We need an armoured, powered exoskeleton suit for assault-team trials, plus the wheeled gantry it hangs on, empty, between sessions. Two teams have agreed to wear it, and we learn nothing until it's on them, so I want the first suits out soon. Plan on three a year, each with its gantry. For these trials the armour needs the real coverage and shape and has to take knocks. It doesn't have to stop a round yet. Use is on indoor ranges and dry yards.

It's for a slim man 1.85 to 1.90 m tall: 215 mm through the chest, 190 through the waist, 120 across the knee, 104 through the upper arm, 315 shoulder to elbow, 270 elbow to wrist, in whatever boots he owns. Each arm must hold 5 kg at the wrist, straight out, without his help. The suit's weight has to go to the ground, not onto him. He must be able to walk briskly (300 degrees a second at the knee), raise a thigh level and bend a knee to 105 degrees. Give him an hour at 900 W from a 48 V pack that swaps by hand. It also feeds the water-cooled vest they wear (1 bar, 5 mm bore) and carries an intercom radio with a talk switch for either hand. He and a helper behind him must each be able to stop it. Losing power must never lock him in, and the chest has to open without tools.

Suit and gantry together: 105 kg at most. The gantry, suit hanging, has to roll through our 1.2 m by 2.4 m door. We're an ordinary robotics prototype outfit with a general machine shop, and the usual outside suppliers for castings, mouldings, composites, sheet metal, printing, sewn goods, electronics and finishing.

**Design reasoning**

I start with the arm, because it sizes the small drives. A 5 kg load at the wrist is 49 N. At the elbow that asks 49 × 0.27 = 13 Nm, and at the shoulder, arm straight out, 49 × 0.585 = 29 Nm, before the arm's own weight. The legs must lift the suit as the wearer rises. If half of some 65 kg acts 250 mm behind each knee, that is 80 Nm, for a second or two.

Two drive sizes come out of this. Both use a 50 mm frameless motor and a strain-wave reducer. The larger gives 0.54 × 100 × 0.75 = 40 Nm rated and is allowed 107 Nm at peak. It serves hips, knees and shoulder abduction. The smaller gives 0.38 × 120 × 0.75 = 34 Nm at shoulder flexion, and 28 Nm at 100:1 in the elbows. A 160:1 reducer would ease the knee's torque, but 300 degrees a second would then need 8,000 rpm from the motor instead of 5,000. Ankles and spine get no drive.

**Where ten drives can go**

A large module is 76 mm long and 93 mm across. On the outside of the hip it would stand where the hands hang, and between the legs there is no room, since the thigh shells pass 6 mm apart. So the hip drives sit behind the pelvis and the knee drives behind the thighs, each working its joint through a crank and rod of equal throws. The elbow drive stands behind the upper arm, 148 mm below the shoulder instead of 315. With about 1 kg of module, that saves the shoulder 1.6 Nm, and it has only 5 to spare. The shoulder drives sit directly on their axes.

A belt would need a tensioner at each joint. A rod is one flat plate, but its force grows toward the dead points. At 110 degrees of hip flexion the 42 mm crank is 20.8 degrees off the rod's line, so 107 Nm would become 107 / (0.042 × sin 20.8°) = 7.2 kN. That would put about 155 Nm of tilt on the reducer's output bearing, and the knee's peak about 105, where units of this size usually allow some 90. The drivers therefore cut the torque near the ends of travel, so that no leg rod pulls more than 4.1 kN: 155 × 4.1 / 7.2 = 88 Nm, which the reducer's maker must confirm. The hip keeps its full peak from 10 degrees back to 92 forward and has 61 Nm left at 110, so in a deeper crouch it helps him less. The knee keeps its peak to 114 degrees and has 89 Nm left at 120, against the 80 it needs. The rods must still stand 7.2 kN, in case that limit fails. The rod's eye has 5 mm of metal each side of its bush and is 6 mm thick: 7,170 / 60 = 120 MPa on average, and about 2.5 times that at the bore's edge. Grade 2 titanium yields at 275 MPa, so the leg rods are quenched and tempered 42CrMo4, at 750 or more. I make each hip's drive ring, foot and lug one piece of 7075, so that this force closes inside it. Its two rail bolts carry the joint's torque and the suit's weight, but not the rod's pull.

**Hips that miss the wearer's own**

A hip pin in line with the wearer's joint would be simplest, but it needs structure at his side, under his arms. I put the pins 70 mm behind the leg's line and a little below his joint. Raising the thigh then draws the suit's leg at least 70 × sin(angle) away from his, so the thigh link slides 64 mm on two bushed pins, and a light spring brings it back. The slide keeps up to 66 degrees at best. With the thigh level, at least 6 mm of slip remains. A second slide lets each hip carriage run 24 mm along the pelvic rail as the leg turns and spreads. Abduction and rotation are plain pivots.

Standing, the thigh bears on the slide's inner stop, so weight runs rail, hip, thigh, shank, ankle to a heel plate with a rubber tread. An instep strap takes any boot. On one leg, my estimated 61 kg of suit plus 10 kg of load is 700 N. It acts 85 mm inside the middle of the thigh slider: 59 Nm, across a plate 8 mm thick with 23.8 mm of width left beside its slot. That is 234 MPa, before the hip drive adds its share. The leg's links are therefore steel as well.

The spine leans, twists and bends freely, and a spring behind it helps hold the trunk up. Both wrists loaded straight ahead put 98 × 0.695 = 68 Nm on the bend axis. The arms' own weight adds to that and the spring takes some off; I size the lock for 83 Nm. For a lift, two hand-set plungers lock lean and bend. The bend's 8 mm pin, 34 mm from the axis, takes 2.4 kN. If his own arms rest in the suit's, they add 33 Nm and make it 3.4 kN, still only 68 MPa in shear.

**Making three a year**

No piece repays a mould. The armour is laser-sintered PA12, which gives compound curves, bosses and screw wells without tooling. Laid-up composite would need a mould for each hand of every limb piece. The wall is 13 mm on the chest, 11 on the thighs and 6 on the arms, and the chest is 378 mm wide, to fit the printer. Links are laser-cut plate, folded where they step round the body, then drilled and reamed in a jig. Forks, stirrups and hangers are milled, because their eyes and journals face several ways. Steel goes where a drive's peak would yield grade 2 titanium; grade 5 goes into the back frame and elbow plates, whose weight hangs on the balance springs. The gantry is bolted 40 × 80 aluminium profile, sawn and drilled, which needs no welding jig. Reducers, motors, bearings, battery, chiller, strap buckles and casters are bought.

**Power, wiring and stopping**

The pack holds 48 × 20 = 960 Wh. It sits in a case on the back, behind a lid with four thumb screws. Above it are the main board and the vest's chiller, which stands out through the back shell for air. Braided leads run from drive to drive down each limb with 48 V and CAN, with a loop at every joint they cross; 360 mm are left free across each hip for the sliding thigh.

There are stop buttons on chest and back. No drive has a brake. Without power each driver shorts its motor, so a joint sinks slowly and should yield to a push. Two ball-lock pins release the chest by hand, once its flank straps are slipped and its two leads unplugged, and the belt and limb straps have hand buckles.

Each drive is built on the bench. Then come back frame, spine, pelvic rail, hips, legs and arms, and after those the case and most looms, belt, covers, chest and shoulder domes. With covers, guards and leads off, a drive comes away with its eight flange bolts and its output screws; where it works a rod, the rod comes off first.

**Verdicts**

- Total mass 105 kg: missed. I estimate 119 kg, of which 61 is the suit. Ten drives and the steel legs account for much of it. The gantry weighs 58 and must lose 14, plus what the changes below add, in lighter beams checked for strength and tipping.
- 5 kg straight out: missed as a steady hold. The elbow has twice what the load asks. The shoulder's 34 Nm leaves 5 for the arm itself, and I put its links, shells and elbow drive at 3.7 kg, 195 mm out: 7 Nm. His own arm, if he lets it rest in the shells, adds some 4 kg, 310 mm out: 12 Nm. The peak current covers the rest, but only for a while. Shoulder flexion therefore needs the large drive at 160:1, which half the knee's speed allows: 0.54 × 160 × 0.75 = 65 Nm against 29 + 7 + 12 = 48. Held out sideways, the same 48 falls on the abduction drive's 40, so that needs 160:1 too. Arc and hanger must be reshaped to clear the new flexion drive's wider flange. The forearm shell ends about 100 mm short of the wrist, so his own forearm carries the load that far. The forearm link must reach a cuff at the wrist, within the 17 Nm then to spare.
- Weight to the ground: the path is closed on both feet, to be tested. On one leg it is missed: the abduction pivot is free, so his own hip must keep the suit from tilting sideways. A stiff spring stop must do this instead, bearing only as the leg comes in under him, or it would push the swinging leg outward; its torque has to be worked out and his walk tested on it. I expect the leg's links to bow outward by about 15 mm on one leg. When his heel rises, the heel plate leaves the ground too and loads his boot; it needs a hinged sole.
- Knee speed: to be tested at 5,000 rpm under load.
- Thigh level, knee to 105 degrees: met by the joints, at 110 and 120; to be tested with the armour on. The thigh shell meets the abdomen plate or a strap in the hip's last degrees.
- An hour at 900 W: to be tested. The 960 Wh are nominal and leave 6%, which ageing takes; a seventh row of 13 cells must bring 1,120.
- Pack swap and chest by hand, two stops: met.
- No locking without power: no brake holds him, but how hard a dead joint is to push must be worked out and tested, above all at the shoulder once it has 160:1, and the motors' short eased if it is too hard.
- Vest supply at 1 bar and 5 mm bore: not shown; the chiller must be ordered to both, then tested. Radio, with a talk switch for either hand: met. The radio has one socket for a talk switch, and a second lead would have to cross the chest to reach it. So the right switch is plugged in, and the left one is wireless, of the kind made for body-worn radios, with its receiver in the radio. If its button cell runs flat, the right one still works.
- Door: met. The gantry is 2.12 m high, and 0.95 m wide with its casters turned out.
- Wearer's size: missed. The upper arm's shell leaves 91 mm behind its pad for 104, and must be deeper. The chest has 208 before its back pad gives, for 215 and the vest: the abdomen plate must move forward. Below 428 mm from hip to knee it needs a shorter thigh shell.
- Coverage and shape: to be compared with the real armour. Dry yards: the drives' covers are open at their plugs, so their boards must be coated against dust.

The armour is nylon and stops nothing fast, which the trials allow. How it takes knocks stays open: the shells must be tested, and thickened where they crack. The knee drives' guards reach 230 mm behind the legs' middle, so he can't sit on an ordinary chair; whether the teams can do without is still to be asked. Two hazards I can't accept. With the spine unlocked and bent, his own back takes the load. Until switches find both plungers home, the shoulder drives may carry only the arms, and the spring must hold the bent trunk. The gantry's 3 mm cords carry 300 N each, which is the empty suit and never a man in it. He can slip while still hooked on, so lines, fittings and gantry must be rated for man and suit.

None of these changes is in the model that follows yet. Release waits for all of them. How soon that is depends on the suppliers' times, still to be asked for.

design.py (build123d, millimetres) builds the pieces and their assembly, and ends with product, the parts list, where each made piece names the folder of its shop programs. Its other words: bodies: what moves as one, the first standing still; joins: how the copies of a body hold; joints: a tree, each at 0 in the pose drawn; stops: copies that meet at the end of a range; loops: pins that close a linkage; couples: gears, screws, belts and cables; springs: their two ends; cables: drawn only; order: each copy with the way it comes from, and how far; show: about six seconds of the product at work; yearly: how many are made in a year; spec: the ratings, loads, sizes and flows of such a product; drives: what moves each axis; tools: tool points with their payload; harnesses: wires and cables with their ends, holds and runs, cut to length; tolerances: datums, sizes and fits that matter, by piece. Part 1 of 5:

FILE: design.py
"""Armoured, electrically powered exoskeleton suit, hanging empty from its wheeled gantry.

x is the wearer's left, y backward, z up. Sizes are those of the left side standing straight;
the right side is its mirror image, and AXES turns both into the hanging pose.
It is cut for a wearer 1.85 to 1.90 m tall: 215 through the chest, 190 through the waist, 120 across the knee and 104 through the upper arm.
Shoulders, belt and shanks are run fully in, as it hangs.
"""
import functools
import math
from collections import namedtuple
from contextlib import contextmanager

from build123d import *


# ---------------------------------------------------------------- skeleton
SPINE_Y, LEAN_Z, BEND_Z = 140, 1150, 960
HIP_X, HIP_Y, HIP_Z, ABDUCT_Z = 135, 70, 838, 772
LEG_X, KNEE_Z = 90, 410
ANKLE_Z, HEEL_Z = 150, 120  # the shank is run fully in, as the suit hangs
LIFT_X, SHOULDER_X, SHOULDER_Y, SHOULDER_Z = 48, 180, 30, 1380
LIFT_STEP, LIFT_SEATS = 16, 3  # the room between the shoulder drives sets from 457 to 521
SWIVEL_X, ARM_X, ELBOW_X, ELBOW_Z = 260, 256, 311, 1065
DOME_X, DOME_Y, DOME_Z, CAP_SLOPE = 203, 12, 1520, 26  # the dome's pin is level; its buckle lies on the slope of the shoulder cap
FOREARM_CANT, FOREARM_Z = 15, 1090  # the cuff's two ears rise past the elbow

X, Y, Z = Vector(1, 0, 0), Vector(0, 1, 0), Vector(0, 0, 1)
HAND = {1: "left", -1: "right"}
DOME_HINGE = Pos(DOME_X, DOME_Y, DOME_Z)
DOME_BUCKLE = DOME_HINGE * Rot(CAP_SLOPE, 0, 0)

# name: parent, child, a point of the axis, its direction, range, angle as it hangs
SPINE_AXES = {
    "spine lean": ("torso", "spine column", (0, 115, LEAN_Z), Y, (-20, 20), -4),
    "spine twist": ("spine column", "spine fork", (0, SPINE_Y, 1010), Z, (-25, 25), -5),
    "spine bend": ("spine fork", "pelvis", (0, SPINE_Y, BEND_Z), X, (-40, 3), 0),  # its spring draws it to a stop just past upright
}
# the same for the limbs, with the angles of the left and the right side
AXES = {
    "hip slide": ("pelvis", "hip carriage", (HIP_X, 97, 886), X, (-3, 21), (0, 0)),
    "hip flexion": ("hip carriage", "stirrup", (HIP_X, HIP_Y, HIP_Z), -X, (-20, 110), (0, 0)),
    "hip abduction": ("stirrup", "hip fork", (HIP_X, HIP_Y, ABDUCT_Z), -Y, (-15, 30), (-3, 1)),
    "hip rotation": ("hip fork", "thigh yoke", (HIP_X, HIP_Y, 720), Z, (-15, 35), (10, 27)),
    "thigh slide": ("thigh yoke", "thigh", (LEG_X + 90, 0, 555), -Z, (0, 64), (0, 0)),
    "knee": ("thigh", "shank", (LEG_X + 95, 0, KNEE_Z), X, (0, 120), (6, 0)),
    "ankle flexion": ("shank", "heel yoke", (LEG_X + 66, 0, ANKLE_Z), -X, (-40, 25), (-35, -35)),
    "ankle roll": ("heel yoke", "heel", (LEG_X, 79, HEEL_Z), -Y, (-15, 15), (14, 4)),
    "shoulder lift": ("torso", "collar", (LIFT_X, 119, SHOULDER_Z), -Y, (-10, 30), (-7, 3)),
    "shoulder abduction": ("collar", "shoulder arc", (SHOULDER_X, 119, SHOULDER_Z), -Y, (0, 90), (8, 2)),
    "shoulder flexion": ("shoulder arc", "shoulder hanger", (297, SHOULDER_Y, SHOULDER_Z), -X, (-30, 130), (4, 2)),
    "shoulder rotation": ("shoulder hanger", "upper arm", (SWIVEL_X, SHOULDER_Y, 1310), Z, (-45, 45), (-19, 8)),
    "elbow": ("upper arm", "forearm", (ELBOW_X, SHOULDER_Y, ELBOW_Z), -X, (0, 125), (33, 24)),
    "dome": ("torso", "dome", (DOME_X, DOME_Y, DOME_Z), -Y, (-2, 115), (-2, 2.4)),
}
# The hip's pins lie behind and below the wearer's own joint. Two slides (mm) take that up, so that the leg's shells stay where they are strapped:
# the carriage rolls along the rail as the leg turns and spreads, and the thigh draws out as it is raised. Standing, the thigh bears on its inner stop.
SLIDES = ("hip slide", "thigh slide")
# where the other axes stand while one runs through its range, so that the limb clears armour, belt and gantry
ARM_OUT, LEG_UP = {"dome": 114, "shoulder lift": 0, "shoulder abduction": 30}, {"hip flexion": 53, "thigh slide": 20}
ARM_BENT = {"dome": 114, "shoulder rotation": 0, "elbow": 70}
MAKE_ROOM = {
    **dict.fromkeys(("spine lean", "spine twist"), ARM_OUT | LEG_UP), "spine bend": ARM_OUT,
    "left hip flexion": {"spine twist": 15, "hip abduction": 2, "hip rotation": -2, "knee": 40},
    "right hip flexion": ARM_OUT | {"hip slide": 8, "hip abduction": 5, "knee": 40},
    "hip abduction": LEG_UP, "hip rotation": LEG_UP, "thigh slide": {"hip flexion": 53},
    "shoulder lift": ARM_BENT | {"shoulder abduction": 2, "shoulder flexion": 91, "shoulder rotation": -8},
    "shoulder abduction": ARM_BENT | {"shoulder lift": -4.5, "shoulder flexion": -11, "shoulder rotation": 6},
    "shoulder flexion": ARM_BENT | {"shoulder lift": -3, "shoulder abduction": 10, "shoulder rotation": 10},
    "shoulder rotation": ARM_OUT, "elbow": ARM_OUT,
}

# ---------------------------------------------------------------- armour
SHELL_SCREW, INSERT_LENGTH = 5, 8  # M5 button screws, in heat-set inserts where they enter plastic
BOND = 0.1  # glue line
CHEST_AXIS_Y, CHEST_AXIS_Z, CHEST_R, CHEST_CROWN = 90, 1285, 260, 560  # a barrel about x
CHEST_HALF, FLANK_R, FLANK_Y = 189, 170, -37  # 378 wide, to fit the printer
CHEST_WALL, FACING = 13, 2.4
STUD_PITCH, STUD_HIGH, LOBE = 17, 1.2, (8.8, 3.9)  # a lobe's reach and half width
LATCH_ANGLE, LATCH_Z = 63, 1300
CONTROL_ANGLE, PTT_X, PTT_ANGLE = 41, 66, 23  # degrees up the barrel
# rows: z, x0, x1, y0, y1, fullness (2 is an ellipse)
ABDOMEN_ROWS = [(995, -140, 140, -84, 130, 2.4), (1080, -155, 155, -116, 130, 2.4), (1165, -168, 168, -135, 130, 2.4),
                (1250, -170, 170, -143, 130, 2.4), (1352, -168, 168, -142, 130, 2.4)]
THIGH_ROWS = [(450, -82, 111, -92, 88, 2.3), (535, -86, 113, -101, 100, 2.3), (620, -87, 111, -106, 107, 2.3),
              (705, -87, 107, -106, 115, 2.4), (790, -86, 103, -104, 120, 2.5)]  # parallel legs pass 6 apart
SHIN_ROWS = [(185, -76, 82, -75, 70, 2.3), (245, -78, 83, -78, 74, 2.3), (305, -80, 84, -81, 80, 2.3), (365, -84, 88, -83, 84, 2.3),
             (425, -86, 90, -83, 84, 2.3)]
KNEE_OUTLINE = [(8, 318, 30), (54, 326, 24), (84, 372, 50), (83, 464, 8), (2, 488, 20), (-42, 476, 10), (-48, 396, 70), (-24, 334, 20)]
UPPER_ARM_ROWS = [(1150, -64, 70, -63, 60, 2.4), (1195, -64, 62, -62, 60, 2.4), (1245, -62, 53, -60, 60, 2.4), (1295, -60, 45, -57, 60, 2.4)]
FOREARM_ROWS = [(-202, -42, 64, -49, 48, 2.4), (-130, -52, 69, -57, 56, 2.4), (-65, -60, 73, -63, 62, 2.4), (0, -64, 76, -67, 66, 2.4),
                (80, -62, 76, -67, 71, 2.4)]
LADDER_X = {"left": -36, "right": 0}  # where each forearm's closure lies round its cuff
PLATE_WALL, THIGH_WALL, SHIN_WALL, ARM_WALL, DOME_WALL, BACK_WALL, TONGUE = 12, 11, 8, 6, 7, 8, 2
DOME_BAND, DOME_BAND_R = (131, 10, 1343), 197  # sphere centres: y counts past the dome's ridge
DOME_FACET, DOME_FACET_R = (130, 227, 1370), 350
KNEE_FACET, KNEE_FACET_R = (-75, 96, 405), 228
LUMBAR_Y, LUMBAR_R = 165, 400
DOME_KNUCKLE, DOME_PIN, DOME_PIN_LONG, HASP_WIDE, HASP_PLAY = 13, 6, 28, 16, 0.1
HASP_SEAT, HASP_SLOPE, HASP_THICK, HASP_HOLES = (30, -22), 40, 5, (9, 27)  # where the hasp lies under the dome, from the pin
BUCKLE_THICK, BUCKLE_THROAT, BUCKLE_FORK = 4, 7, 13  # the hasp's two ears land in the throat at the ends of its swing
BUCKLE_GAP = (HASP_WIDE + 0.4, 36, 6)
LOCK_PIN, RECEPTACLE, RECEPTACLE_DEEP, RECEPTACLE_FLANGE = 6, 10, 10, 2  # the chest's two ball-lock pins
LIMB_PAD = (44, 80, 10)
BACK_Y, BACK_Z0, BACK_Z1, BACK_CORNER = 240, 1180, 1502, 45
RIM = [(0, 1499, 200), (78, 1518, 120), (126, 1546, 14), (187, 1538, 5)]  # the back shell's rim sweeps up into the shoulder caps

# ---------------------------------------------------------------- frame
PLATE, GAP = 8, 1  # link plate, and the bush flange between two links
PLAY = 0.04  # on the diameter of pilots and running pins
CLEAR = {2.5: 2.9, 3: 3.4, 4: 4.5, 5: 5.5, 6: 6.6, 8: 9, 10: 11, 12: 13}
PITCH = {2.5: 0.45, 3: 0.5, 4: 0.7, 5: 0.8, 6: 1, 8: 1.25, 10: 1.5, 12: 1.75}
PIN, PIN_THREAD, BUSH_WALL = 16, {10: 8, 16: 12}, 1
# Hinges and swivels have a flanged bush in each end of the eye: 90 N m of tilt presses 50 MPa on a hinge's, and 21 MPa on a swivel's.
TWIN_BUSH, FLOAT = {16: 12, 20: 17}, 0.2
STOP_PIN, COLUMN_HALF = 6, 23
# A wide pivot runs between two thrust faces, which take 70 N m of tilt at 7 MPa; its screw only clamps the hub.
PIVOT, PIVOT_R, PIVOT_HIGH, PIVOT_SCREW, PIVOT_HOLE, TRACK_R, THRUST_WASHER, END_PLAY = 20, 27, 17, 10, 10.2, 19, 0.8, 0.15
SHIM = 0.6  # under each hub; peeled to anything from 0.1 to 1.3, so that plate and washers as they come leave END_PLAY
Hub = namedtuple("Hub", "name d radius high screw hole")
WIDE, SLIM = Hub("", PIVOT, PIVOT_R, PIVOT_HIGH, PIVOT_SCREW, PIVOT_HOLE), Hub(" elbow", PIN, 18, 14, 8, 8.2)
# A swivel's journal is one piece with its fork or hanger, and bends at 115 MPa under 90 N m; its screw only holds the cap on.
JOURNAL, JOURNAL_ROOT, JOURNAL_LEAD, SWIVEL_STOP_PIN, SWIVEL_STOP_R, BARREL_R, BARREL = 20, 1, 0.4, 4, 16, 20, 34
JOURNAL_LONG, SWIVEL_CAP, SWIVEL_CAP_THICK, SWIVEL_SCREW = BARREL + 2 * GAP + FLOAT, 28, 4, 8
PRESS = 0.02  # on the diameter of a dowel, and on the radius of a bush
STOP_HOLE, SWIVEL_STOP_HOLE = STOP_PIN - PRESS, SWIVEL_STOP_PIN - PRESS
FORK_DROP, FORK_FLOOR, FORK_WIDE, FORK_DEEP, TANG, TANG_R = 37, 15, 28, 44, 24, 13
ROD_PIN, LEG_ROD_PIN, ROD_THICK, WASHER, WAVE = 10, 16, 6, 1.6, 0.5  # WAVE: a wave washer of 0.3 strip, as fitted
WAVE_WASHERS = {10: (10.5, 20), 16: (17, 28), 20: (21, 34)}
CRANK_HUB_R, CRANK_EYE_R, CRANK_RECESS, CRANK_RECESS_DEEP = 27, 13, 44, 3.5
YOKE_THICK, MOUNT, MOUNT_FOOT = 8, 12, 22
FRAME_Y = 106  # front face of the back frame
ARC_X, UPPER_LINK_X, THIGH_LINK_X, SHANK_X = 291, 278, 90, 62  # inner faces; those of the leg count from its middle
HANGER_Z, HANGER_FOOT = 1320, 16  # underside of the shoulder hanger
LUG_HALF, ROLLER_SPREAD, ROLLER_D, CARRIER, ROLLER_SPACER = 13, 32, 19, 6, 7
CHEEK_R, BRIDGE, TRACK_DEEP = 14, 32, 5
HIP_OUT_X = HIP_X - LUG_HALF - 3 * GAP - 2 * PLATE - ROD_THICK  # output face of the hip drive
ELBOW_DRIVE, ELBOW_CRANK, ELBOW_CRANK_ANGLE = (141, 1232), 34, 29  # (y, z); angles count up from straight back
ARM_LINK_WIDE, ARM_LINK_ROOT, ARM_LINK_SLANT = 22, 38, 9  # under its shell the link widens toward the barrel
ARM_DOWEL_SPAN, ARM_DOWEL_EAR = 44, 15  # two dowels pass the elbow rod's force from the drive's plate to the link
JOG_R = 20  # inner radius of the bends that set a steel link over
HIP_DRIVE, HIP_CRANK, HIP_CRANK_ANGLE = (165, 850), 42, -42
KNEE_DRIVE, KNEE_CRANK, KNEE_CRANK_ANGLE = (162, 660), 48, -90
GUARD_WALL, GUARD_ROOM, GUARD_FOOT = 3, 23, 8  # of the guard over the knee's crank
RAIL_Y, RAIL_THICK, RAIL_Z0, RAIL_Z1, RAIL_HALF = 91, 12, 856, 916, 194
RAIL_BOLTS, COVER_SCREW = (872, 900), (56, 908)
RAIL_SLOT_Z, GUIDE, KEEPER_HALF = 886, 16, 28  # a carriage's two guide sleeves run in a slot, between its carrier and a keeper plate
GUIDE_SHIM = 0.6  # on each sleeve; peeled so that the rail, as it comes, has FLOAT between the liners
KEEPER, RAIL_LINER = (PLATE, 8), (GAP, GUIDE)  # thickness and holes
MOUNT_BOLTS, MOUNT_Y, MOUNT_Z = [(x, RAIL_SLOT_Z) for x in (113, 139)], RAIL_Y + RAIL_THICK + GAP + CARRIER, (865, 912)
HIP_GUARD_WALL, HIP_GUARD_ROOM, HIP_GUARD_SCREWS = 2.5, 11.5, [(y, -31) for y in (-6, 6)]
STOP_GUARD_R, STOP_GUARD_ROOM, STOP_GUARD_FEET = 48, 20, (157.5, 202.5, 292.5)  # degrees round the abduction drive
# Two plungers lock the spine upright for a lift. The one in the bend takes 83 N m as 2.4 kN on its pin.
PLUNGER_PIN, PLUNGER_THREAD, PLUNGER_STROKE, PLUNGER_HOLE, LEAN_LOCK_Z, BEND_LOCK = 8, 12, 8, 8.1, 1110, (-33, -9)  # (y, z) from the bend axis
THIGH_STEP, YOKE_HOLES = 14, (640, 668)  # hip to knee sets from 400 to 470
SLIDER_WIDE, SLIDER_PINS, SLIDER_X = 36, (525, 585), THIGH_LINK_X - GAP - PLATE
LEG_SPRING_X, LEG_SPRING_Y, LEG_SPRING_Z, HOOK_EAR = 87, -28, (462, 690), 5  # the spring's axis, and the two ears that it is hooked in
SHANK_STEP, SHANK_HOLES, SHANK_ROW = 20, (200, 220), 13  # knee to ankle sets from 260 to 480
HEEL_HALF, HEEL_SLOT, HEEL_STRAP_AT, TREAD = 52, (27, 6, 43), 48, (32, 96, 6)  # the slots' length, width and place; the strap from the plate's tip
SPRING_X, SPRING_Y, SPRING_LOW_Z, SPRING_POST = 14, 137, 1205, 8
# The spine spring lies behind the bend axis. It raises the trunk with 18 N m upright and about 50 N m from 20 degrees forward.
TAIL, NOSE_POST, SPINE_HOOK, SPINE_POST, NOSE_HALF = (188, 822), (194, 1008), 21, 10, 11  # (y, z) of its posts' seats
Coil = namedtuple("Coil", "outer wire coils free post")
COILS = {"spine": Coil(36, 6, 20, 166, SPINE_POST),  # 24 N/mm
         "left": Coil(22, 4, 26, 147, SPRING_POST), "right": Coil(22, 4, 26, 140, SPRING_POST),  # 17 N/mm; each balances its arm as it hangs
         "thigh": Coil(18, 2.2, 55, 149, None)}  # 1.1 N/mm; its 87 N hold the leg's 78 N up against the slide's inner stop
CAP_X, CAP_WIDE, CAP_THICK, CAP_Z = 156, 56, 6, 1530
LOOP_SPAN, LOOP_WIRE, LOOP_RISE, LOOP_FOOT, LOOP_THREAD = 34, 6, 18, 14, 18
BELT_Y, BELT_Z, BELT_WIDE, BELT_THICK, BELT_RISE, BACK_PAD, BELT_PAD = 81, 902, 54, 3, 32, 20, 10
BELT_LAP, BELT_STEP, BELT_SCREW_X, BELT_SCREW_Z = 132, 24, (36, 84), 894  # its girth lets out from 640 to 930
TAB_WIDE, TAB_Z = 18, 782  # the pelvic plate's two tabs, and their lower screws
GROIN_HALF, GROIN_WING, GROIN_WALL, GROIN_RIM, GROIN_Z = 46, 15, 5, 6, (644, 838)  # its flat middle, and the angle of its two wings
TAIL_WIDE, BELT_END, BUCKLE_BAR, BUCKLE_BAR_X, BELT_BEND_R = 38, 24, 5, 12, 66  # a tail at each end draws the belt tight, by 70 a side
LATCH_OUTLINE = [(30, 12, 5), (-14, 32, 5), (-34, 16, 5), (-14, -24, 5), (0, -29, 5)]

# ---------------------------------------------------------------- drives
# z runs from the output face back to the cover. Flanges are those of strain-wave units of size 17 and 20.
Size = namedtuple("Size", "name flange pilot pcd bolt out out_pcd out_bolt out_count ring_r hub_r spline_r rear_pilot longer torque")
SMALL = Size("17", 79, 63, 71, 4, 45, 27, 5, 6, 41, 22, 21.6, 48, 2, 0.38)  # motor 50 x 10
LARGE = Size("20", 93, 72, 82, 5, 54, 32, 6, 8, 48, 26, 25.4, 56, 6, 0.54)  # motor 50 x 14
EFFICIENCY = 0.75
SPIGOT, REDUCER_END, HOUSING_FLANGE, MODULE_SCREW = 14, 28, 4, 3
CAN, STATOR, ROTOR_BORE, SHAFT, SHAFT_BORE, SHAFT_FLAT, ENCODER_ROD = 62, 50, 30, 10, 6.6, 4.5, 6
BEARING_D, BEARING_WIDE, BEARING_SEAT = 19, 5, 18.99  # 6800, in an M7 bore
SHAFT_Z, BEARING_Z, STATOR_Z, ROTOR_Z, WINDING_ROOM = 19, 31.5, 42.5, 41.5, 5
MAGNET_Z, BOARD_Z = 52.5, 57.5  # these two grow with the longer motor
SOCKET_X, SOCKET_Y, SOCKET_PEG = 17.2, 7.2, 4.32  # Micro-Fit 3.0 headers: first row of pins, and the peg in front of it
BOARD, COVER_HIGH, COVER_ROOM, COVER_PCD, PORT_WIDE, PHASE_R = 1.6, 10.5, 7.5, 56, 29, 21
COVER_SEAT, GAUGE_ANGLE, COVER_EYE = 8, -90, 135  # height of the sunk screw heads; angles of the torque gauge's socket and of the tie eyes

# ---------------------------------------------------------------- equipment on the back
CASE_Y, CASE_WALL, LID = 149, 3, 4
BATTERY, BATTERY_Z = (250, 70, 118), 1258  # 13 x 6 cells of 18650
BAY_HALF, BAY_TOP, BAY_Y = 86, 1462, 180  # the main board's bay
MAIN_BOARD, MAIN_BOARD_Y, MAIN_BOARD_Z = (160, 100), 158, 1394
MAIN_BOARD_HOLES = [(x, y) for x in (-74, 0, 74) for y in (-44, 44)]
EDGE_SOCKET_X, ARM_SOCKET, LEG_SOCKET, CHILLER_SOCKET = 71, 3, -14, -30
CASE_FEET = [(x, z) for x in (-46, 46) for z in (1240, 1452)]
BATTERY_LID_HOLES = [(x, BATTERY_Z + z) for x in (-133, 133) for z in (-45, 45)]
BAY_LID_HOLES = [(x, z) for x in (-78, 78) for z in (1332, 1454)]
CHILLER, CHILLER_FOOT, CHILLER_FAN = (140, 108, 132), 4, (-18, 0)  # two litres
CHILLER_X, CHILLER_Z, STOP_X, STOP_Z = 42, 1393, -56, 1410
BATTERY_LEAD = (108, 198)  # where it leaves the pack, on the right side
MAIN_SWITCH = (-56, 30)  # on the back of the pack, from its middle
HATCH_HALF, HATCH_HIGH, FINGER_NOTCH = 148, 66, 28  # halves of the battery's opening in the back shell, and of the notches in its bay
CHILLER_PORTS = [(52, y) for y in (-12, 12)]
RADIO_X, RADIO_Z, RADIO_TILT, RADIO_FEET = -150, 1278, 26, [(-12, -36), (12, -36)]

# ---------------------------------------------------------------- gantry
BEAM_WIDE, BEAM_DEEP, SLOT_PITCH, CORE = 80, 40, 40, 6.8  # 40 x 80 profile, slot 8
GANTRY_X, GANTRY_HALF, POST_Y, FOOT_Z = 27, 362, 500, 180
FOOT_Y0, FOOT_Y1, CASTER_Y, WHEEL, TRAIL = -305, 640, (-240, 595), 125, 36
TOP_Z, CASTER_PLATE, CASTER_STEM = 2090, 10, 10
CROSS_BEAMS = [(560, FOOT_Z), (420, TOP_Z), (65, TOP_Z)]
LOW_BRACE, HIGH_BRACE, SHOE_WIDE, SHOE_BOLT = 550, 890, 83, 28
SHOE_WEB, SHOE_RECESS = 8, 14
CLEAT_Z, CORD, SHEAVE_R, SHEAVE_DROP, REAR_BLOCK_X = 1224, 3, 14, 36, 100
SHACKLE, CARABINER = 52, 52


# ---------------------------------------------------------------- modelling helpers
HIGH = (Align.CENTER, Align.CENTER, Align.MAX)
SUBTRACT, INTERSECT = Mode.SUBTRACT, Mode.INTERSECT


def frame(origin, z=Z, x=None):
    """A place: its origin, and where its z and x point."""
    return Plane(origin=origin, z_dir=z, x_dir=x).location


def polar(r, angle, centre=(0, 0)):
    return centre[0] + r * math.cos(math.radians(angle)), centre[1] + r * math.sin(math.radians(angle))


def ring_of(pcd, count, start=0, centre=(0, 0)):
    return [polar(pcd / 2, start + 360 * k / count, centre) for k in range(count)]


def both(points):
    """A half outline, and its mirror image about u = 0."""
    return [*points, *[(-p[0], *p[1:]) for p in reversed(points) if p[0]]]


def outline(points):
    """A sketch through corners (u, v) or (u, v, corner radius)."""
    with BuildSketch() as sketch:
        corners = [p[:2] for p in points]
        turning = sum(a[0] * b[1] - a[1] * b[0] for a, b in zip(corners, corners[1:] + corners[:1]))
        Polygon(*(corners if turning > 0 else corners[::-1]), align=None)
        for u, v, radius in (p for p in points if len(p) == 3):
            fillet(sketch.vertices().sort_by_distance((u, v, 0))[0], radius)
    return sketch.sketch


def prism(shape, axis, low=-400, high=400):
    """An outline or sketch drawn out along "x" (it lies in y, z), "y" (in x, z) or "z" (in x, y)."""
    sketch = outline(shape) if isinstance(shape, list) else shape
    plane = {"x": Plane.YZ.offset(low), "y": Plane.XZ.offset(-high), "z": Plane.XY.offset(low)}[axis]
    with BuildPart() as part:
        extrude(plane * sketch, high - low, dir=plane.z_dir)
    return part.part


def turned(points):
    """A profile of (radius, z) revolved about z."""
    profile = Plane.XZ * outline(points)
    with BuildPart() as part:
        revolve(profile, Axis.Z)
    return part.part


def peg(place, d, low, high):
    """A cylinder along the z of a place."""
    return place * Solid.make_cylinder(d / 2, high - low, Plane.XY.offset(low))


def ball(centre, radius):
    """A sphere with its seam toward -x and its poles along z."""
    return frame(centre, Z, -X) * Solid.make_sphere(radius)


def girth(z, x0, x1, y0, y1, n, keel):
    """A shell's outline at height z. Its two halves meet in a ridge at the front, leaning back by keel degrees."""
    halves = []
    for wide in (x1, x0):
        points = []
        for k in range(13):
            along, across = -math.cos(k * math.pi / 12), abs(math.sin(k * math.pi / 12))
            reach = (abs(along) ** n + across ** n) ** (-1 / n)
            u, v = across * reach, along * reach
            lean = math.tan(math.radians(keel)) * abs(wide) * u * (1 - u) * (v < 0)
            points.append(Vector(wide * u * (0 < k < 12), (y0 + y1) / 2 + v * (y1 - y0) / 2 + lean, z))
        way = math.copysign(1, wide)
        ends = [Vector(way, math.tan(math.radians(keel)), 0).normalized() * (points[1] - points[0]).length,
                Vector(-way, 0, 0) * (points[-1] - points[-2]).length]
        halves.append(Edge.make_spline(points, ends, parameters=list(range(13)), scale=False))
    return Wire(halves)


def body(rows, wall=0, keel=0):
    """A smooth solid through rows; with wall, the room inside it, which runs past both ends."""
    past = [-bool(wall), *[0] * (len(rows) - 2), bool(wall)]
    return Solid.make_loft([girth(z + more, x0 + wall, x1 - wall, y0 + wall, y1 - wall, n, keel)
                            for (z, x0, x1, y0, y1, n), more in zip(rows, past)])


def landing(solid, start, way):
    """The place where a line from outside meets a solid, with z out of its surface."""
    hits = [hit for face in solid.faces() for hit in face.find_intersection_points(Axis(start, way))]
    point, normal = min(hits, key=lambda hit: (hit[0] - Vector(start)).length)
    normal = -normal if normal.dot(way) > 0 else normal
    return frame(point, normal, Z.cross(normal))


def honeycomb(pitch, u0, u1, v0, v1):
    """Centres of a hexagonal pattern, symmetric about u = 0."""
    step = pitch * math.sqrt(3) / 2
    return [(u, v0 + row * step) for row in range(int((v1 - v0) / step) + 1)
            for k in range(-40, 40) if u0 <= (u := (k + row % 2 / 2) * pitch) <= u1]


def hexagon(flats):
    return ring_of(flats / math.cos(math.radians(30)), 6, 30)


def trefoil():
    """Three pointed lobes, one of them downward."""
    reach, half = LOBE
    lobe = [(1.4, -2.4), (0.7 * reach, -half), (reach, 0), (0.7 * reach, half)]
    return [polar(v, angle + 90, polar(u, angle)) for angle in (-90, 30, 150) for u, v in lobe]


def studs(places, shape):
    stud = prism(shape, "z", -0.8, STUD_HIGH).solid()
    return [place * stud for place in places]


def about(origin, shape):
    """The piece, built about that place as its own origin."""
    with BuildPart() as part:
        add(shape.transform_shape(Matrix(origin.inverse().wrapped.Transformation())))
    return part.part


def mirrored(shape):
    """The other hand of a piece."""
    with BuildPart() as part:
        add(shape)
        mirror(about=Plane.XZ, mode=Mode.REPLACE)
    return part.part


class Blank:
    """A plate or strap that is cut flat in x, y and folded across x. bends: (x where it starts, angle, inner radius)."""

    def __init__(self, thick, *path, start=0):
        """path: from x = start, a straight length, then (angle, radius), and so on."""
        self.thick, self.bends, self.start, self.length = thick, [], start, start
        for step in path:
            if isinstance(step, tuple):
                self.bends.append((self.length, *step))
            self.length += self.allowance(*step) if isinstance(step, tuple) else step

    def k(self, radius):
        return 0.38 if radius <= self.thick else 0.43 if radius <= 3 * self.thick else 0.5

    def allowance(self, angle, radius):
        return math.radians(abs(angle)) * (radius + self.k(radius) * self.thick)

    def hinge(self, start, angle, radius):
        return Axis((start, 0, self.thick + radius), -Y) if angle > 0 else Axis((start, 0, -radius), Y)

    def carried(self, x):
        """How the bends before x move the flat."""
        place = Location()
        for start, angle, radius in (bend for bend in self.bends if bend[0] < x):
            centre = self.hinge(start, angle, radius).position
            share = min((x - start) / self.allowance(angle, radius), 1)
            place *= Pos(centre) * Rot(0, -angle * share, 0) * Pos(-centre) * Pos(-self.allowance(angle, radius) * share, 0, 0)
        return place

    def at(self, x, y=0, top=False):
        """Where a point of the flat lies once it is folded."""
        return self.carried(x) * Pos(x, y, self.thick * top)

    def ends(self):
        return [self.at(0), self.at(self.length)]

    def folded(self, sketch):
        flat = prism(sketch, "z", 0, self.thick)
        cuts = [-1000, *[x for start, *bend in self.bends for x in (start, start + self.allowance(*bend))], 1000]
        legs = [flat & Solid.make_box(high - low, 4000, 100, Plane((low, -2000, -50))) for low, high in zip(cuts[::2], cuts[1::2])]
        with BuildPart() as part:
            for leg, high, bend in zip(legs, cuts[1::2], [*self.bends, None]):
                add(self.carried(high) * leg)
                if bend:
                    section = leg.faces().sort_by(Axis.X)[-1]
                    add(self.carried(high) * Solid.revolve(section, abs(bend[1]), self.hinge(*bend)))
        return part.part


def jog_run(offset, angle):
    """The straight length between two opposite bends that sets a link over by offset."""
    a = math.radians(angle)
    return (offset - (2 * JOG_R + PLATE) * (1 - math.cos(a))) / math.sin(a)


# Folded links and straps, and where the origin of each flat lies
CAP = Blank(CAP_THICK, 20, (90, 12), 52, (CAP_SLOPE, 12), 62)
CAP_PLACE = frame((CAP_X, FRAME_Y, CAP_Z - 32), -Y, Z)
CAP_HOLES = [(CAP.length - 32, -12), (CAP.length - 52, -16), (CAP.length - 48, -2)]
CHEST_PIN, *BUCKLE_SCREWS = [CAP_PLACE * CAP.at(*p, top=True) * Rot(180, 0, 0) for p in CAP_HOLES]
CHEST_BOSSES = [CHEST_PIN, CHEST_PIN * Pos(-20, 0)]
ARC = Blank(PLATE, FRAME_Y - SHOULDER_Y - 30, (90, 30), ARC_X - SHOULDER_X - 30)
ARC_PLACE = frame((ARC_X + PLATE, SHOULDER_Y, SHOULDER_Z), -X, Y)
ARM_LINK_SET = ELBOW_X + GAP - UPPER_LINK_X - PLATE
ARM_LINK = Blank(PLATE, 46, (-ARM_LINK_SLANT, JOG_R), jog_run(ARM_LINK_SET, ARM_LINK_SLANT), (ARM_LINK_SLANT, JOG_R), 40)
ARM_LINK_PLACE = frame((ELBOW_X + GAP, SHOULDER_Y, ELBOW_Z), X, Z)
FOREARM = Pos(ARM_X, SHOULDER_Y, FOREARM_Z) * Rot(0, -FOREARM_CANT, 0)
FOREARM_LINK = Blank(PLATE, 26, (36, 12), 42, (FOREARM_CANT - 36, 12), 66)
FOREARM_LINK_PLACE = frame((ELBOW_X - PLATE, SHOULDER_Y, ELBOW_Z), X, -Z)
FOREARM_TIP = (FOREARM.inverse() * FOREARM_LINK_PLACE * FOREARM_LINK.at(FOREARM_LINK.length, top=True)).position  # the link's end, as the shell sees it
FOREARM_FACE = FOREARM_TIP.X
SHANK = Blank(PLATE, 58, (-50, JOG_R), jog_run(THIGH_LINK_X + PLATE + GAP - SHANK_X, 50), (50, JOG_R), 110)
SHANK_PLACE = frame((THIGH_LINK_X + PLATE + GAP, 0, KNEE_Z), X, -Z)
SHANK_TIP_Z = (SHANK_PLACE * SHANK.at(SHANK.length)).position.Z
HEEL_YOKE = Blank(PLATE, 45, (90, 30), SHANK_X + GAP - 30)
HEEL_YOKE_PLACE = frame((SHANK_X + PLATE + GAP, 0, ANKLE_Z), -X, Y)
HEEL_SPUR = Blank(PLATE, 42, (90, 12), 74)
HEEL_SPUR_PLACE = HEEL_YOKE_PLACE * HEEL_YOKE.at(HEEL_YOKE.length, ANKLE_Z - HEEL_Z, top=True) * Pos(0, 0, GAP) * Rot(0, 0, 90)
# The belt's two wings overlap behind the wearer: blank, place, and rise of the free end. They are open and run fully in.
BELT_WINGS = {
    "left": (Blank(BELT_THICK, BELT_LAP + 140, (84, BELT_BEND_R), BELT_END, start=-BELT_LAP), frame((0, BELT_Y, BELT_Z), -Y, X), 0),
    "right": (Blank(BELT_THICK, BELT_LAP + 160, (9, BELT_BEND_R), 68, (32, BELT_BEND_R), BELT_END, start=-BELT_LAP),
              frame((0, BELT_Y - BELT_THICK, BELT_Z), -Y, -X), -BELT_RISE),
}
BELT_FACE = BELT_Y - 2 * BELT_THICK
PAD_BAND = Blank(BELT_PAD, 3, (32, BELT_BEND_R - BELT_PAD), 68, (9, BELT_BEND_R - BELT_PAD), 160 + 140 + BELT_THICK, (84, BELT_BEND_R - BELT_PAD - BELT_THICK), 14)
PAD_MIDDLE = PAD_BAND.bends[2][0] - 140 - BELT_THICK
GROIN_LINING = Blank(BELT_PAD, 50, (GROIN_WING, 10), 2 * GROIN_HALF, (GROIN_WING, 10), 50)
WEBBING, STRAP_WIDE = 2, 25
FLANK_LINE, BACK_LINE, STRAP_CURVE = [(0, 0), (134, 0), (170, 36), (218, 50)], [(0, 0), (130, 0), (205, 10)], 60
FLANK_SWING, FLANK_TILT, FLANK_BUCKLE = {"left": -3, "right": 8}, 9, 100
WAIST_LINE, WAIST_SLANT, WAIST_DROP = [(0, 0), (82, -18), (164, 0)], 24, 48  # it ties the abdomen plate's lower corner back to the chest's wing
BUCKLE_NOSE, BUCKLE_END = 22, 41  # a leg strap's buckle, from its screw: the socket's mouth, and the plug's end
THIGH_STRAP = Blank(WEBBING, 64, (-58, 40), 42)
THIGH_STRAPS = [frame((-79, 22, 528), -X, -Y)]
STRAP_PLATE, STRAP_PLATE_HOLES = 2, [(0, -7), (0, 7)]  # it clamps the thigh strap's front end
BELT_TAIL = Blank(WEBBING, 1, (-28, BELT_BEND_R + BELT_THICK), BELT_END + BUCKLE_BAR_X, (180, BUCKLE_BAR / 2), 90)  # box-stitched over 60
INSTEP_STRAP = Blank(WEBBING, 16, (90, 34), 70, (90, 2), 80, (90, 2), 72.2, (90, 34), 44, start=-8)
CUFF_STRAP, OPEN_STRAP = Blank(WEBBING, 43, (-66, 26), 48), Blank(WEBBING, 77, (-66, 26), 14)
CUFF = frame((-40, 54, 1231), (*polar(1, 144), 0), (*polar(1, 234), 0))
OPEN_CUFF = CUFF * CUFF_STRAP.ends()[1] * Rot(0, 0, 170) * OPEN_STRAP.ends()[1].inverse()
SHIN_STRAP = Blank(WEBBING, 46, (-66, 50), 30)
SHIN_STRAPS = [Pos(x, y, z) * Rot(0, 0, -24) * frame((0, 0, 0), -Y, -X) for x, y, z in ((-9, -80, 228), (-11, -84, 300))]


# ---------------------------------------------------------------- armour shells
def barrel_radius(x):
    return CHEST_R - CHEST_CROWN + math.sqrt(CHEST_CROWN ** 2 - x ** 2)


def on_chest(x, angle, out=0):
    """A place on the chest's barrel, so many degrees up from straight ahead; z points out, y up."""
    radial = Vector(0, -math.cos(math.radians(angle)), math.sin(math.radians(angle)))
    normal = X * (x / CHEST_CROWN) + radial * math.sqrt(1 - (x / CHEST_CROWN) ** 2)
    point = Vector(x, CHEST_AXIS_Y, CHEST_AXIS_Z) + radial * barrel_radius(x) + normal * out
    return frame(point, normal, X - normal * normal.X)


def other(place):
    """The right side's place for one of the left side; a piece's own y is turned round."""
    plane, flip = Plane(place), lambda v: Vector(-v.X, v.Y, v.Z)
    return frame(flip(plane.origin), flip(plane.z_dir), flip(plane.x_dir))


def pair(places):
    return [*places, *map(other, places)]


CHEST_ORIGIN, BACK_ORIGIN = Pos(0, -60, 1330) * Rot(-49, 0, 0), Pos(0, 180, 1340) * Rot(-35, 0, 0)  # they lie corner to corner in the printer
FACING_ORIGIN = on_chest(0, 30)
ABDOMEN_ORIGIN, GROIN_ORIGIN = Pos(0, -110, 1170), Pos(0, BELT_Y + WEBBING + BELT_PAD, TAB_Z)
SHOULDER = Pos(SHOULDER_X, SHOULDER_Y, SHOULDER_Z)
LEG, KNEE = Pos(LEG_X, 0, 0), Pos(0, 0, KNEE_Z)
ARM, ELBOW = Pos(ARM_X, SHOULDER_Y, 0), Pos(0, 0, ELBOW_Z)
LATCH = Pos(CHEST_HALF - FLANK_R, FLANK_Y, LATCH_Z) * Rot(0, 0, LATCH_ANGLE) * frame((0, -FLANK_R - 1, 0), -Y, X)
LATCH_HOLES = [(22, 12), (-4, -20)]
CONTROL = on_chest(0, CONTROL_ANGLE, 5)
CONTROL_HOLES = [(-17, -24), (17, -24)]
PTT = on_chest(PTT_X, PTT_ANGLE, 5) * Rot(0, 0, -90)
PTT_HOLES = [(-22, 14), (22, 14)]
ABDOMEN_SCREWS = pair([frame(seat, Y, X) for seat in ((30, -125, 1338), (102, -118, 1302))])
FLANK_STRAP = Pos(CHEST_HALF - 10, 24, 1166) * Rot(-FLANK_TILT, 0, 0) * frame((0, 0, 0), Y, -Z)
WAIST_STRAP = Pos(164, -8, 1168) * Rot(0, 0, WAIST_SLANT) * frame((0, 0, 0), Y, -X) * Rot(0, 0, -WAIST_DROP)
WAIST_ANCHOR = WAIST_STRAP * Pos(WAIST_LINE[-1])
GROIN_SCREWS = pair([frame((BELT_SCREW_X[0], BELT_Y + WEBBING, TAB_Z), -Y, Z)])
BACK_SCREWS = pair([frame((x, FRAME_Y + PLATE + 8, z), Y, X) for x, z in ((160, 1222), (84, 1484))])
LUMBAR_SCREWS = pair([frame((15, FRAME_Y + 2 * PLATE + GAP + 8, 1062), Y, X)])
THIGH_SCREWS = [frame((110, y, z), X, Z) for y in (-11, 11) for z in (490, 560)]
SHIN_SCREWS = [frame((78, y, z), X, Z) for y in (-11, 11) for z in (245, 285)]
KNEE_SCREWS = [frame((x, -62, z), Y, X) for x, z in ((-14, 353), (8, 332), (28, 353))]
ARM_LINK_HOLES = (132, 178)
UPPER_ARM_SCREWS = [ARM.inverse() * ARM_LINK_PLACE * ARM_LINK.at(x, top=True) * Pos(0, 0, 5) for x in ARM_LINK_HOLES]
FOREARM_SCREWS = [frame((FOREARM_FACE + 8, 0, z), X, Z) for z in (-140, -170)]
HASP_SCREWS = [Pos(HASP_SEAT[0], 0, HASP_SEAT[1]) * Rot(0, HASP_SLOPE, 0) * Pos(x, 0) * Rot(180, 0, 0) for x in HASP_HOLES]
# where each shell bears on the limb
THIGH_PADS = [frame((10, -80, 585), Y, X), frame((16, 89, 600), -Y, X)]
SHIN_PADS, UPPER_ARM_PADS, FOREARM_PADS = [frame((4, -57, 262), Y, X)], [frame((-3, -47, 1240), Y, X)], [frame((6, 41, -105), -Y, X)]


def barrel(grow):
    edge = CHEST_HALF + 10
    with BuildPart() as part:
        with BuildSketch(Plane.XY.offset(CHEST_AXIS_Z)):
            with BuildLine():
                crown = ThreePointArc(*[(x, CHEST_AXIS_Y + barrel_radius(x) + grow) for x in (-edge, 0, edge)])
                Polyline(crown @ 1, (edge, CHEST_AXIS_Y), (-edge, CHEST_AXIS_Y), crown @ 0)
            make_face()
        revolve(axis=Axis((0, CHEST_AXIS_Y, CHEST_AXIS_Z), X))
    return part.part


@functools.cache
def chest_body(wall):
    """The barrel, with its flanks cut back to a crease."""
    with BuildPart() as part:
        add(barrel(-wall))
        add(prism(both([(CHEST_HALF - wall, FLANK_Y - FLANK_R + wall, FLANK_R - wall), (CHEST_HALF - wall, 62 + wall)]), "z", 1000, 1600),
            mode=INTERSECT)
    return part.part


def insert_holes(places, d=SHELL_SCREW, length=INSERT_LENGTH):
    return [peg(place, d + 1, -length - 2, 1) for place in places]


def screw_holes(places, deep, recess=11):
    """Clearance holes for shell screws, with a recess for each head or washer."""
    hole = turned([(0, -deep), (2.75, -deep), (2.75, 0), (recess / 2, 0), (recess / 2, 15), (0, 15)])
    return [place * hole for place in places]


def pad_outline():
    wide, high, _ = LIMB_PAD
    return both([(wide / 2, -high / 2, 8), (wide / 2, high / 2, 8)])


def pad_seats(places, rows, wall, keel=0):
    """Flat lands inside a shell, for its foam pads."""
    return [place * prism(pad_outline(), "z", -25, 0) & body(rows, wall / 2, keel) for place in places]


def link_seat(screws, face):
    """The land, as wide as the link, on which four screws clamp a leg's shell"""
    low, high = screws[0].position, screws[-1].position
    return prism(both([(LINK_WIDE / 2, low.Z - 12, 5), (LINK_WIDE / 2, high.Z + 12, 5)]), "x", face, low.X - 1)


def unit_seats(grow, low):
    """The flat seats of the control unit and the two switches."""
    control = prism(both([(44 + grow, -12 - grow, 6), (44 + grow, 12 + grow, 6)]), "z", low, grow * 10)
    foot = prism(both([(25 + grow, -31 - grow, 4), (25 + grow, 0)]), "z", low, grow * 10)
    switch = prism(both([(28 + grow, -9 - grow, 4), (28 + grow, 19 + grow, 4)]), "z", low, grow * 10)
    return [CONTROL * control, CONTROL * foot, PTT * switch, (PTT * switch).mirror(Plane.YZ)]

def make_chest_shell():
    latch_seat = LATCH * prism(LATCH_OUTLINE, "z", -9, 0)
    unit_holes = [*[CONTROL * Pos(p) for p in CONTROL_HOLES], *pair([PTT * Pos(p) for p in PTT_HOLES])]
    with BuildPart() as part:
        add(chest_body(0))
        for way in (1, -1):  # the armhole's top edge stands square
            add(prism([(way * x, y) for x, y in ((190, -36), (172, -13), (172, 8), (190, 28))], "z", 1462, 1540), mode=SUBTRACT)
        add([peg(place, 22, -28, 0) for place in pair(CHEST_BOSSES)])  # bosses under the shoulder fittings
        add(chest_body(CHEST_WALL), mode=SUBTRACT)
        # neck, armholes, lower wings and arch
        add(prism(both([(0, -76, 220), (122, -34, 45), (122, 100)]), "z", 1440, 1600), mode=SUBTRACT)
        add(prism([(100, 1497), (0, 1500, 45), (-76, 1438, 90), (-78, 1335, 140), (22, 1225, 30), (14, 990), (100, 990)], "x"), mode=SUBTRACT)
        add(prism([(-200, 1320), (-153, 1277), (-8, 1128, 14), (40, 1160), (40, 990), (-200, 990)], "x"), mode=SUBTRACT)
        add(prism(both([(0, 1337, 315), (138, 1276), (138, 1200)]), "y", -200, -100), mode=SUBTRACT)
        add([*unit_seats(0, -12), latch_seat, latch_seat.mirror(Plane.YZ)])
        add([peg(place, 16, -34, -PLATE_WALL - 10) for place in ABDOMEN_SCREWS])
        add([peg(place, 16, -14, 0) for place in pair([FLANK_STRAP])])
        lug = WAIST_STRAP * Rot(0, 0, WAIST_DROP) * prism(lobes((0, 0, 8), (-12, 0, 8)), "z", -12, 0)
        add([lug, lug.mirror(Plane.YZ)])
        for place in pair([CHEST_PIN]):
            add([peg(place, RECEPTACLE + BOND, -RECEPTACLE_DEEP, 0), peg(place, 17, -40, -RECEPTACLE_DEEP)], mode=SUBTRACT)
        add(insert_holes([*pair([FLANK_STRAP, WAIST_STRAP]), *[place * Pos(0, 0, -PLATE_WALL - 10) for place in ABDOMEN_SCREWS]]), mode=SUBTRACT)
        add(insert_holes(pair([LATCH * Pos(p) for p in LATCH_HOLES]), 4, 6), mode=SUBTRACT)
        add(insert_holes(unit_holes, 3, 4), mode=SUBTRACT)
    return about(CHEST_ORIGIN, part.part)


def make_chest_facing():
    """The studded panel."""
    panel = outline(both([(0, 1349, 340), (132, 1297, 3), (160, 1365, 150), (168, 1476, 4), (112, 1500, 4), (0, 1474, 300)]))
    with BuildSketch() as field:
        add(panel)
        offset(amount=-7.5, kind=Kind.INTERSECTION)
    seats, inside = unit_seats(10.5, -12), field.sketch.face().is_inside
    places = [on_chest(x, math.degrees(arc / CHEST_R), FACING) for x, arc in honeycomb(STUD_PITCH, -170, 170, 14, 270)]
    places = [p for p in places if inside((p.position.X, p.position.Z, 0)) and not any(seat.solid().is_inside(p.position) for seat in seats)]
    with BuildPart() as part:
        add(barrel(FACING))
        add(prism(panel, "y", -200, 0), mode=INTERSECT)
        add([barrel(BOND), prism(both([(100, -34), (140, -44), (172, -48), (172, 20)]), "z", 1440, 1540)], mode=SUBTRACT)
        add(unit_seats(1.6, -14), mode=SUBTRACT)
        add(studs(places, trefoil()), clean=False)
    return about(FACING_ORIGIN, part.part)


def stud_head():
    """The head of a stud that holds a lining."""
    return turned([(0, -1), (3.5, -1), (3.5, 0.6), (2, 1.6), (0, 1.6)])


def make_abdomen_plate():
    with BuildPart() as part:
        add(body(ABDOMEN_ROWS))
        add(body(ABDOMEN_ROWS, PLATE_WALL), mode=SUBTRACT)
        add(prism(both([(0, 998, 300), (86, 1018, 8), (140, 1195, 120), (113, 1326, 20), (60, 1350, 20)]), "y", -200, -20), mode=INTERSECT)
        add([peg(place, 16, -PLATE_WALL - 10, 3) for place in ABDOMEN_SCREWS])
        add(screw_holes(ABDOMEN_SCREWS, 30), mode=SUBTRACT)
        add([peg(place, 16, -50, 0) & body(ABDOMEN_ROWS, PLATE_WALL / 2) for place in pair([WAIST_ANCHOR])])
        add(insert_holes(pair([WAIST_ANCHOR])), mode=SUBTRACT)
        rivets = pair([landing(body(ABDOMEN_ROWS), (116, -300, 1150), Y)])
        add([place * stud_head() for place in rivets])
    return about(ABDOMEN_ORIGIN, part.part)


def groin_flat(grow=0):
    """The shield's outline, laid flat; y counts from the screws of its tabs."""
    low, high = GROIN_Z[0] + GROIN_RIM - grow - TAB_Z, GROIN_Z[1] - GROIN_RIM + grow - TAB_Z
    edge = both([(58 + 0.7 * grow, low, 5 + grow), (91 + grow, -44, 110 + grow), (73 + 0.85 * grow, high, 5 + grow)])
    return outline([(x + GROIN_LINING.length / 2, y, r) for x, y, r in edge])


GROIN_FLAT = frame(GROIN_ORIGIN.position, -Y, X) * GROIN_LINING.at(GROIN_LINING.length / 2).inverse()


def make_groin_plate():
    """A shallow tray, hollow toward the wearer's seat, whose rim stands round its lining."""
    face, bend = GROIN_ORIGIN.position.Y, math.tan(math.radians(GROIN_WING))
    crease = GROIN_HALF + 20 * math.tan(math.radians(GROIN_WING / 2))
    fold = lambda y, r: [(-120, y - (120 - crease) * bend), (-crease, y, r), (crease, y, r), (120, y - (120 - crease) * bend)]
    shield = lambda grow: Pos(-GROIN_LINING.length / 2, 0, TAB_Z) * prism(groin_flat(grow), "y")
    with BuildPart() as part:
        add(prism([*fold(face + GROIN_WALL, 24), *fold(face - BELT_PAD, 10)[::-1]], "z", 600, 900))
        add(shield(GROIN_RIM), mode=INTERSECT)
        add(shield(1) & prism([*fold(face, 20), (120, 0), (-120, 0)], "z", 600, 900), mode=SUBTRACT)
        add([peg(place, 13, -BELT_PAD - 1, 0) for place in GROIN_SCREWS])
        add(insert_holes(GROIN_SCREWS), mode=SUBTRACT)
    return about(GROIN_ORIGIN, part.part)


def groin_lining_flat():
    return groin_flat() - discs(14, *[(GROIN_LINING.length / 2 + place.position.X, 0) for place in GROIN_SCREWS])


def make_groin_lining():
    return GROIN_LINING.folded(groin_lining_flat())


def make_groin_tab():
    """Webbing with an eyelet at each end; the plate swings back on it when the wearer leans in."""
    long, half = BELT_SCREW_Z - TAB_Z, TAB_WIDE / 2
    with BuildPart() as part:
        with BuildSketch():
            add(outline([(-12, -half, 4), (long + 12, -half), (long + 12, half), (-12, half, 4)]))
            add(discs(CLEAR[5], (0, 0), (long, 0)), mode=SUBTRACT)
        extrude(amount=WEBBING)
    return part.part


def back_body(wall):
    with BuildPart() as part:
        add(prism(both([(CHEST_HALF - wall, 40 - wall), (CHEST_HALF - wall, BACK_Y - wall, BACK_CORNER + 15 - wall)]), "z", BACK_Z0 + wall, BACK_Z1 - wall))
        fillet(part.edges().group_by(Axis.Z)[-1].sort_by(Axis.Y)[1:], BACK_CORNER - wall)
        fillet(part.edges().group_by(Axis.Z)[0].sort_by(Axis.Y)[1:], 12 - wall)
    return part.part


def rim_outline():
    return both([*RIM, (RIM[-1][0], 1520, 4), (128, 1516, 10), (102, BACK_Z1 - 6)])


def make_back_shell():
    """Covers battery, main board and collar links; the chiller stands out through it"""
    rear, chiller = FRAME_Y + PLATE, frame((CHILLER_X, BACK_Y, CHILLER_Z), Y, X)
    low, high = BATTERY_Z - HATCH_HIGH, BATTERY_Z + HATCH_HIGH
    with BuildPart() as part:
        add(back_body(0))
        add(back_body(BACK_WALL), mode=SUBTRACT)
        add(prism([(0, 1170), (rear, 1170), (rear, 1520), (0, 1520)], "x"), mode=SUBTRACT)
        for span in ((106, 200), (-200, -106)):  # armholes
            add(prism([(100, 1262), (206, 1280, 25), (202, 1510), (100, 1510)], "x", *span), mode=SUBTRACT)
        add(prism(both([(118, 100), (118, 176, 20)]), "z", 1170, 1200), mode=SUBTRACT)  # spine and leg looms
        add(prism(rim_outline(), "y") & prism([(rear, 1490), (rear + 36, 1490), (rear + 10, 1552, 8), (rear, 1552)], "x"))
        add([peg(place, 18, -8, 130) & back_body(2) for place in BACK_SCREWS])  # wells, for a driver from behind
        add([cut for place in BACK_SCREWS for cut in (peg(place, CLEAR[6], -8, 0), peg(place, 11.5, 0, 130))], mode=SUBTRACT)
        add(prism([(HATCH_HALF, low, 10), (HATCH_HALF, high, 10), (-88, high, 6), (-88, high + 40, 10), (-HATCH_HALF, high + 40, 10),
                   (-HATCH_HALF, low, 10)], "y", 196, 260), mode=SUBTRACT)  # the battery and its plug are reached from outside
        add(peg(frame((STOP_X, BACK_Y, STOP_Z), Y), 48, -1, 15))  # guards the stop button against walls
        add(peg(frame((STOP_X, BACK_Y, STOP_Z), Y), 40, -20, 20), mode=SUBTRACT)
        add(chiller * prism(chiller_outline(2), "z", -20, 5), mode=SUBTRACT)
        with BuildSketch(Plane.XZ.offset(-BACK_Y)):  # vents over the main board's bay
            with Locations((0, 1471)), GridLocations(72, 11, 2, 3):
                SlotOverall(66, 7)
        extrude(amount=45, mode=SUBTRACT)
    return about(BACK_ORIGIN, part.part)


def make_lumbar_plate():
    """Guards the spine, its spring and the leg looms below the back shell."""
    centre = Pos(0, LUMBAR_Y - LUMBAR_R, 0)
    hump = lambda w: (prism(both([(38 - w, LUMBAR_Y + 2 - 3 * w), (38 - w, BACK_Y - w, 26 - w)]), "z", 942 - w, 1100)
                      & prism([(100, 900), (260, 900), (260, 1030 - w), (100, 1060 - w)], "x"))
    with BuildPart() as part:
        add(peg(centre, 2 * (LUMBAR_R + BACK_WALL), 900, 1200))
        add(peg(centre, 2 * LUMBAR_R, 900, 1200), mode=SUBTRACT)
        add(prism(both([(92, 942, 20), (122, 1122, 25), (0, 1176, 60)]), "y", 100, 200), mode=INTERSECT)
        add(hump(0))
        add([hump(4), peg(frame((0, LUMBAR_Y, LEAN_LOCK_Z), Y), 56, -10, 20)], mode=SUBTRACT)  # fingers reach the lean lock
        add([peg(place, 19, -8, LUMBAR_Y + 4 - place.position.Y) for place in LUMBAR_SCREWS])
        add([cut for place in LUMBAR_SCREWS for cut in (peg(place, CLEAR[5], -8, 0), peg(place, 11, 0, 50))], mode=SUBTRACT)
    return about(Pos(0, LUMBAR_Y, LEAN_Z), part.part)


def make_pelvis_cover():
    """Over both hip drives, their cranks and the spine spring"""
    (y, z), rear, half, wall = HIP_DRIVE, RAIL_Y + RAIL_THICK, HIP_X - LUG_HALF - 1 + limits("hip slide")[1], 3
    side = lambda w: [(126 - w, z - 64 + w), (y + 64 - w, z - 64 + w, 58 - w), (y + 64 - w, 920 - w, 52 - w), (126 - w, 920 - w)]
    hump = lambda w: prism([(y - w, z - 50 + w), (BACK_Y - w, z - 50 + w, 30 - w), (BACK_Y - w, 912 + 9 * w), (y - w, 912 + 9 * w)], "x", w - 47, 47 - w)
    with BuildPart() as part:
        add([prism(side(0), "x", -half, half), hump(0)])
        add([prism(side(wall), "x", wall - half, half - wall), hump(wall)], mode=SUBTRACT)
        add(prism(both([(44, 100), (44, 210)]), "z", z + 10, 940), mode=SUBTRACT)  # spine and looms
        add(prism([(120, 826), (144, 826, 3), (144, 915, 3), (120, 915)], "x"), mode=SUBTRACT)  # the hip mounts slide here
        for way in (1, -1):
            post = frame((way * COVER_SCREW[0], rear + 6, COVER_SCREW[1]), Y)
            add(peg(post, 16, -6, 36))
            add(prism([(way * 50, 912), (way * 62, 912), (way * 62, 919), (way * 50, 919)], "y", 126, 146))
            add([peg(post, CLEAR[5], -7, 0), peg(post, 11, 0, 120)], mode=SUBTRACT)
    return about(Pos(0, y, z), part.part)


def dome_body(wall):
    """Four spherical facets: a ridge down the middle and a crease to each side of it."""
    with BuildPart() as part:
        add(prism([(190 - wall, 1270 - wall), (340, 1270 - wall), (340, 1540), (190 - wall, 1540)], "y"))
        for (x, y, z), radius, deeper in ((DOME_BAND, DOME_BAND_R, 2), (DOME_FACET, DOME_FACET_R, 16)):
            for shift in (y, deeper - y):
                add(ball((x, SHOULDER_Y + shift, z), radius - wall), mode=INTERSECT)
    return part.part


@functools.cache
def make_dome():
    screws = [DOME_HINGE * place for place in HASP_SCREWS]
    with BuildPart() as part:
        add(dome_body(0))
        add(dome_body(DOME_WALL), mode=SUBTRACT)
        add(screws[0] * prism(lobes((0, 0, 8), (HASP_HOLES[1] - HASP_HOLES[0], 0, 8)), "z", -14, 0) & dome_body(2))  # land for the hasp
        add(prism([(243, 1540), (212, 1472, 60), (190.5, 1358, 6), (262, 1296, 130), (345, 1284), (345, 1540)], "y"), mode=INTERSECT)
        add(prism([(190, 60), (232, 100, 30), (232, 200), (190, 200)], "z", 1250, 1550), mode=SUBTRACT)  # clears the abduction drive
        add(prism([(40, 1280), (66, 1296, 60), (140, 1430), (170, 1430), (170, 1280)], "x"), mode=SUBTRACT)  # a ramp for the crank's guard
        add(insert_holes(screws, 4, 6), mode=SUBTRACT)
    return about(SHOULDER, part.part)


@functools.cache
def make_upper_arm_shell():
    """A sleeve round the arm, open toward the body under its strap."""
    outer, (y, z) = body(UPPER_ARM_ROWS), (ELBOW_DRIVE[0] - SHOULDER_Y, ELBOW_DRIVE[1])
    arch = lambda up: [(-80, 1176 + up), (-27, 1161 + up, 8), (28, 1195 + up, 70), (80, 1152 + up), (80, 1100), (-80, 1100)]
    field = [(-24, 1183), (26, 1206), (41, 1203), (30, 1240), (-16, 1236)]
    inside = outline(field).face().is_inside
    patch = [landing(outer, (u, -200, v), Y) for u, v in honeycomb(7, -30, 42, 1186, 1240) if abs(u) > 3 and inside((u, v, 0))]
    buckle, anchor = (CUFF * end for end in CUFF_STRAP.ends())
    ramp = [(height, x0, x1 + more, *rest) for (height, x0, x1, *rest), more in zip(UPPER_ARM_ROWS, (0, 1, 3.5, 7))]
    with BuildPart() as part:
        add(outer)
        add(body(UPPER_ARM_ROWS, -1.6) & prism(arch(14), "y"))  # bound edge
        add(body(ramp, -2) & prism([(-30, 1160), (-21, 1160), (-13, 1290), (-22, 1290)], "x", 0, 100))  # the dome's rim rides up this rib
        add(prism(lobes((24, 1222, 20), (y, z, 50)), "x", 51.5, 55.5))  # over the elbow's crank
        add(prism([(14, 1204), (42, 1204), (42, 1240), (14, 1240)], "x", 40, 53))
        add(frame((0, y, z), X) * tube(93, 99, 31, 52) & prism([(y, z), *[polar(70, angle, (y, z)) for angle in (-58, 25, 108)]], "x"))
        add(body(UPPER_ARM_ROWS, ARM_WALL), mode=SUBTRACT)
        add(pad_seats(UPPER_ARM_PADS, UPPER_ARM_ROWS, ARM_WALL))
        add(prism([(-80, 1100), (-43, 1100), (-43, 1268, 20), (-22, 1300), (-80, 1300)], "y"), mode=SUBTRACT)
        add(prism(arch(0), "y"), mode=SUBTRACT)
        add(prism([(-27, 1300), (-27, 1276, 4), (10, 1272, 10), (52, 1240), (70, 1240), (70, 1300)], "x", 19, 50), mode=SUBTRACT)  # link and drive plate
        add(prism([(10, 1300), (10, 1272), (52, 1240), (70, 1240), (70, 1300)], "x", -80, 20), mode=SUBTRACT)  # it slips over them from outside
        add([*[peg(place, 14, -5, 1) for place in UPPER_ARM_SCREWS], *[peg(place, 16, -12, 0) for place in (buckle, anchor)]])
        add([*screw_holes(UPPER_ARM_SCREWS, 20), *insert_holes([buckle, anchor])], mode=SUBTRACT)
        add(studs(patch, hexagon(4.5)), clean=False)
    return about(ELBOW, part.part)
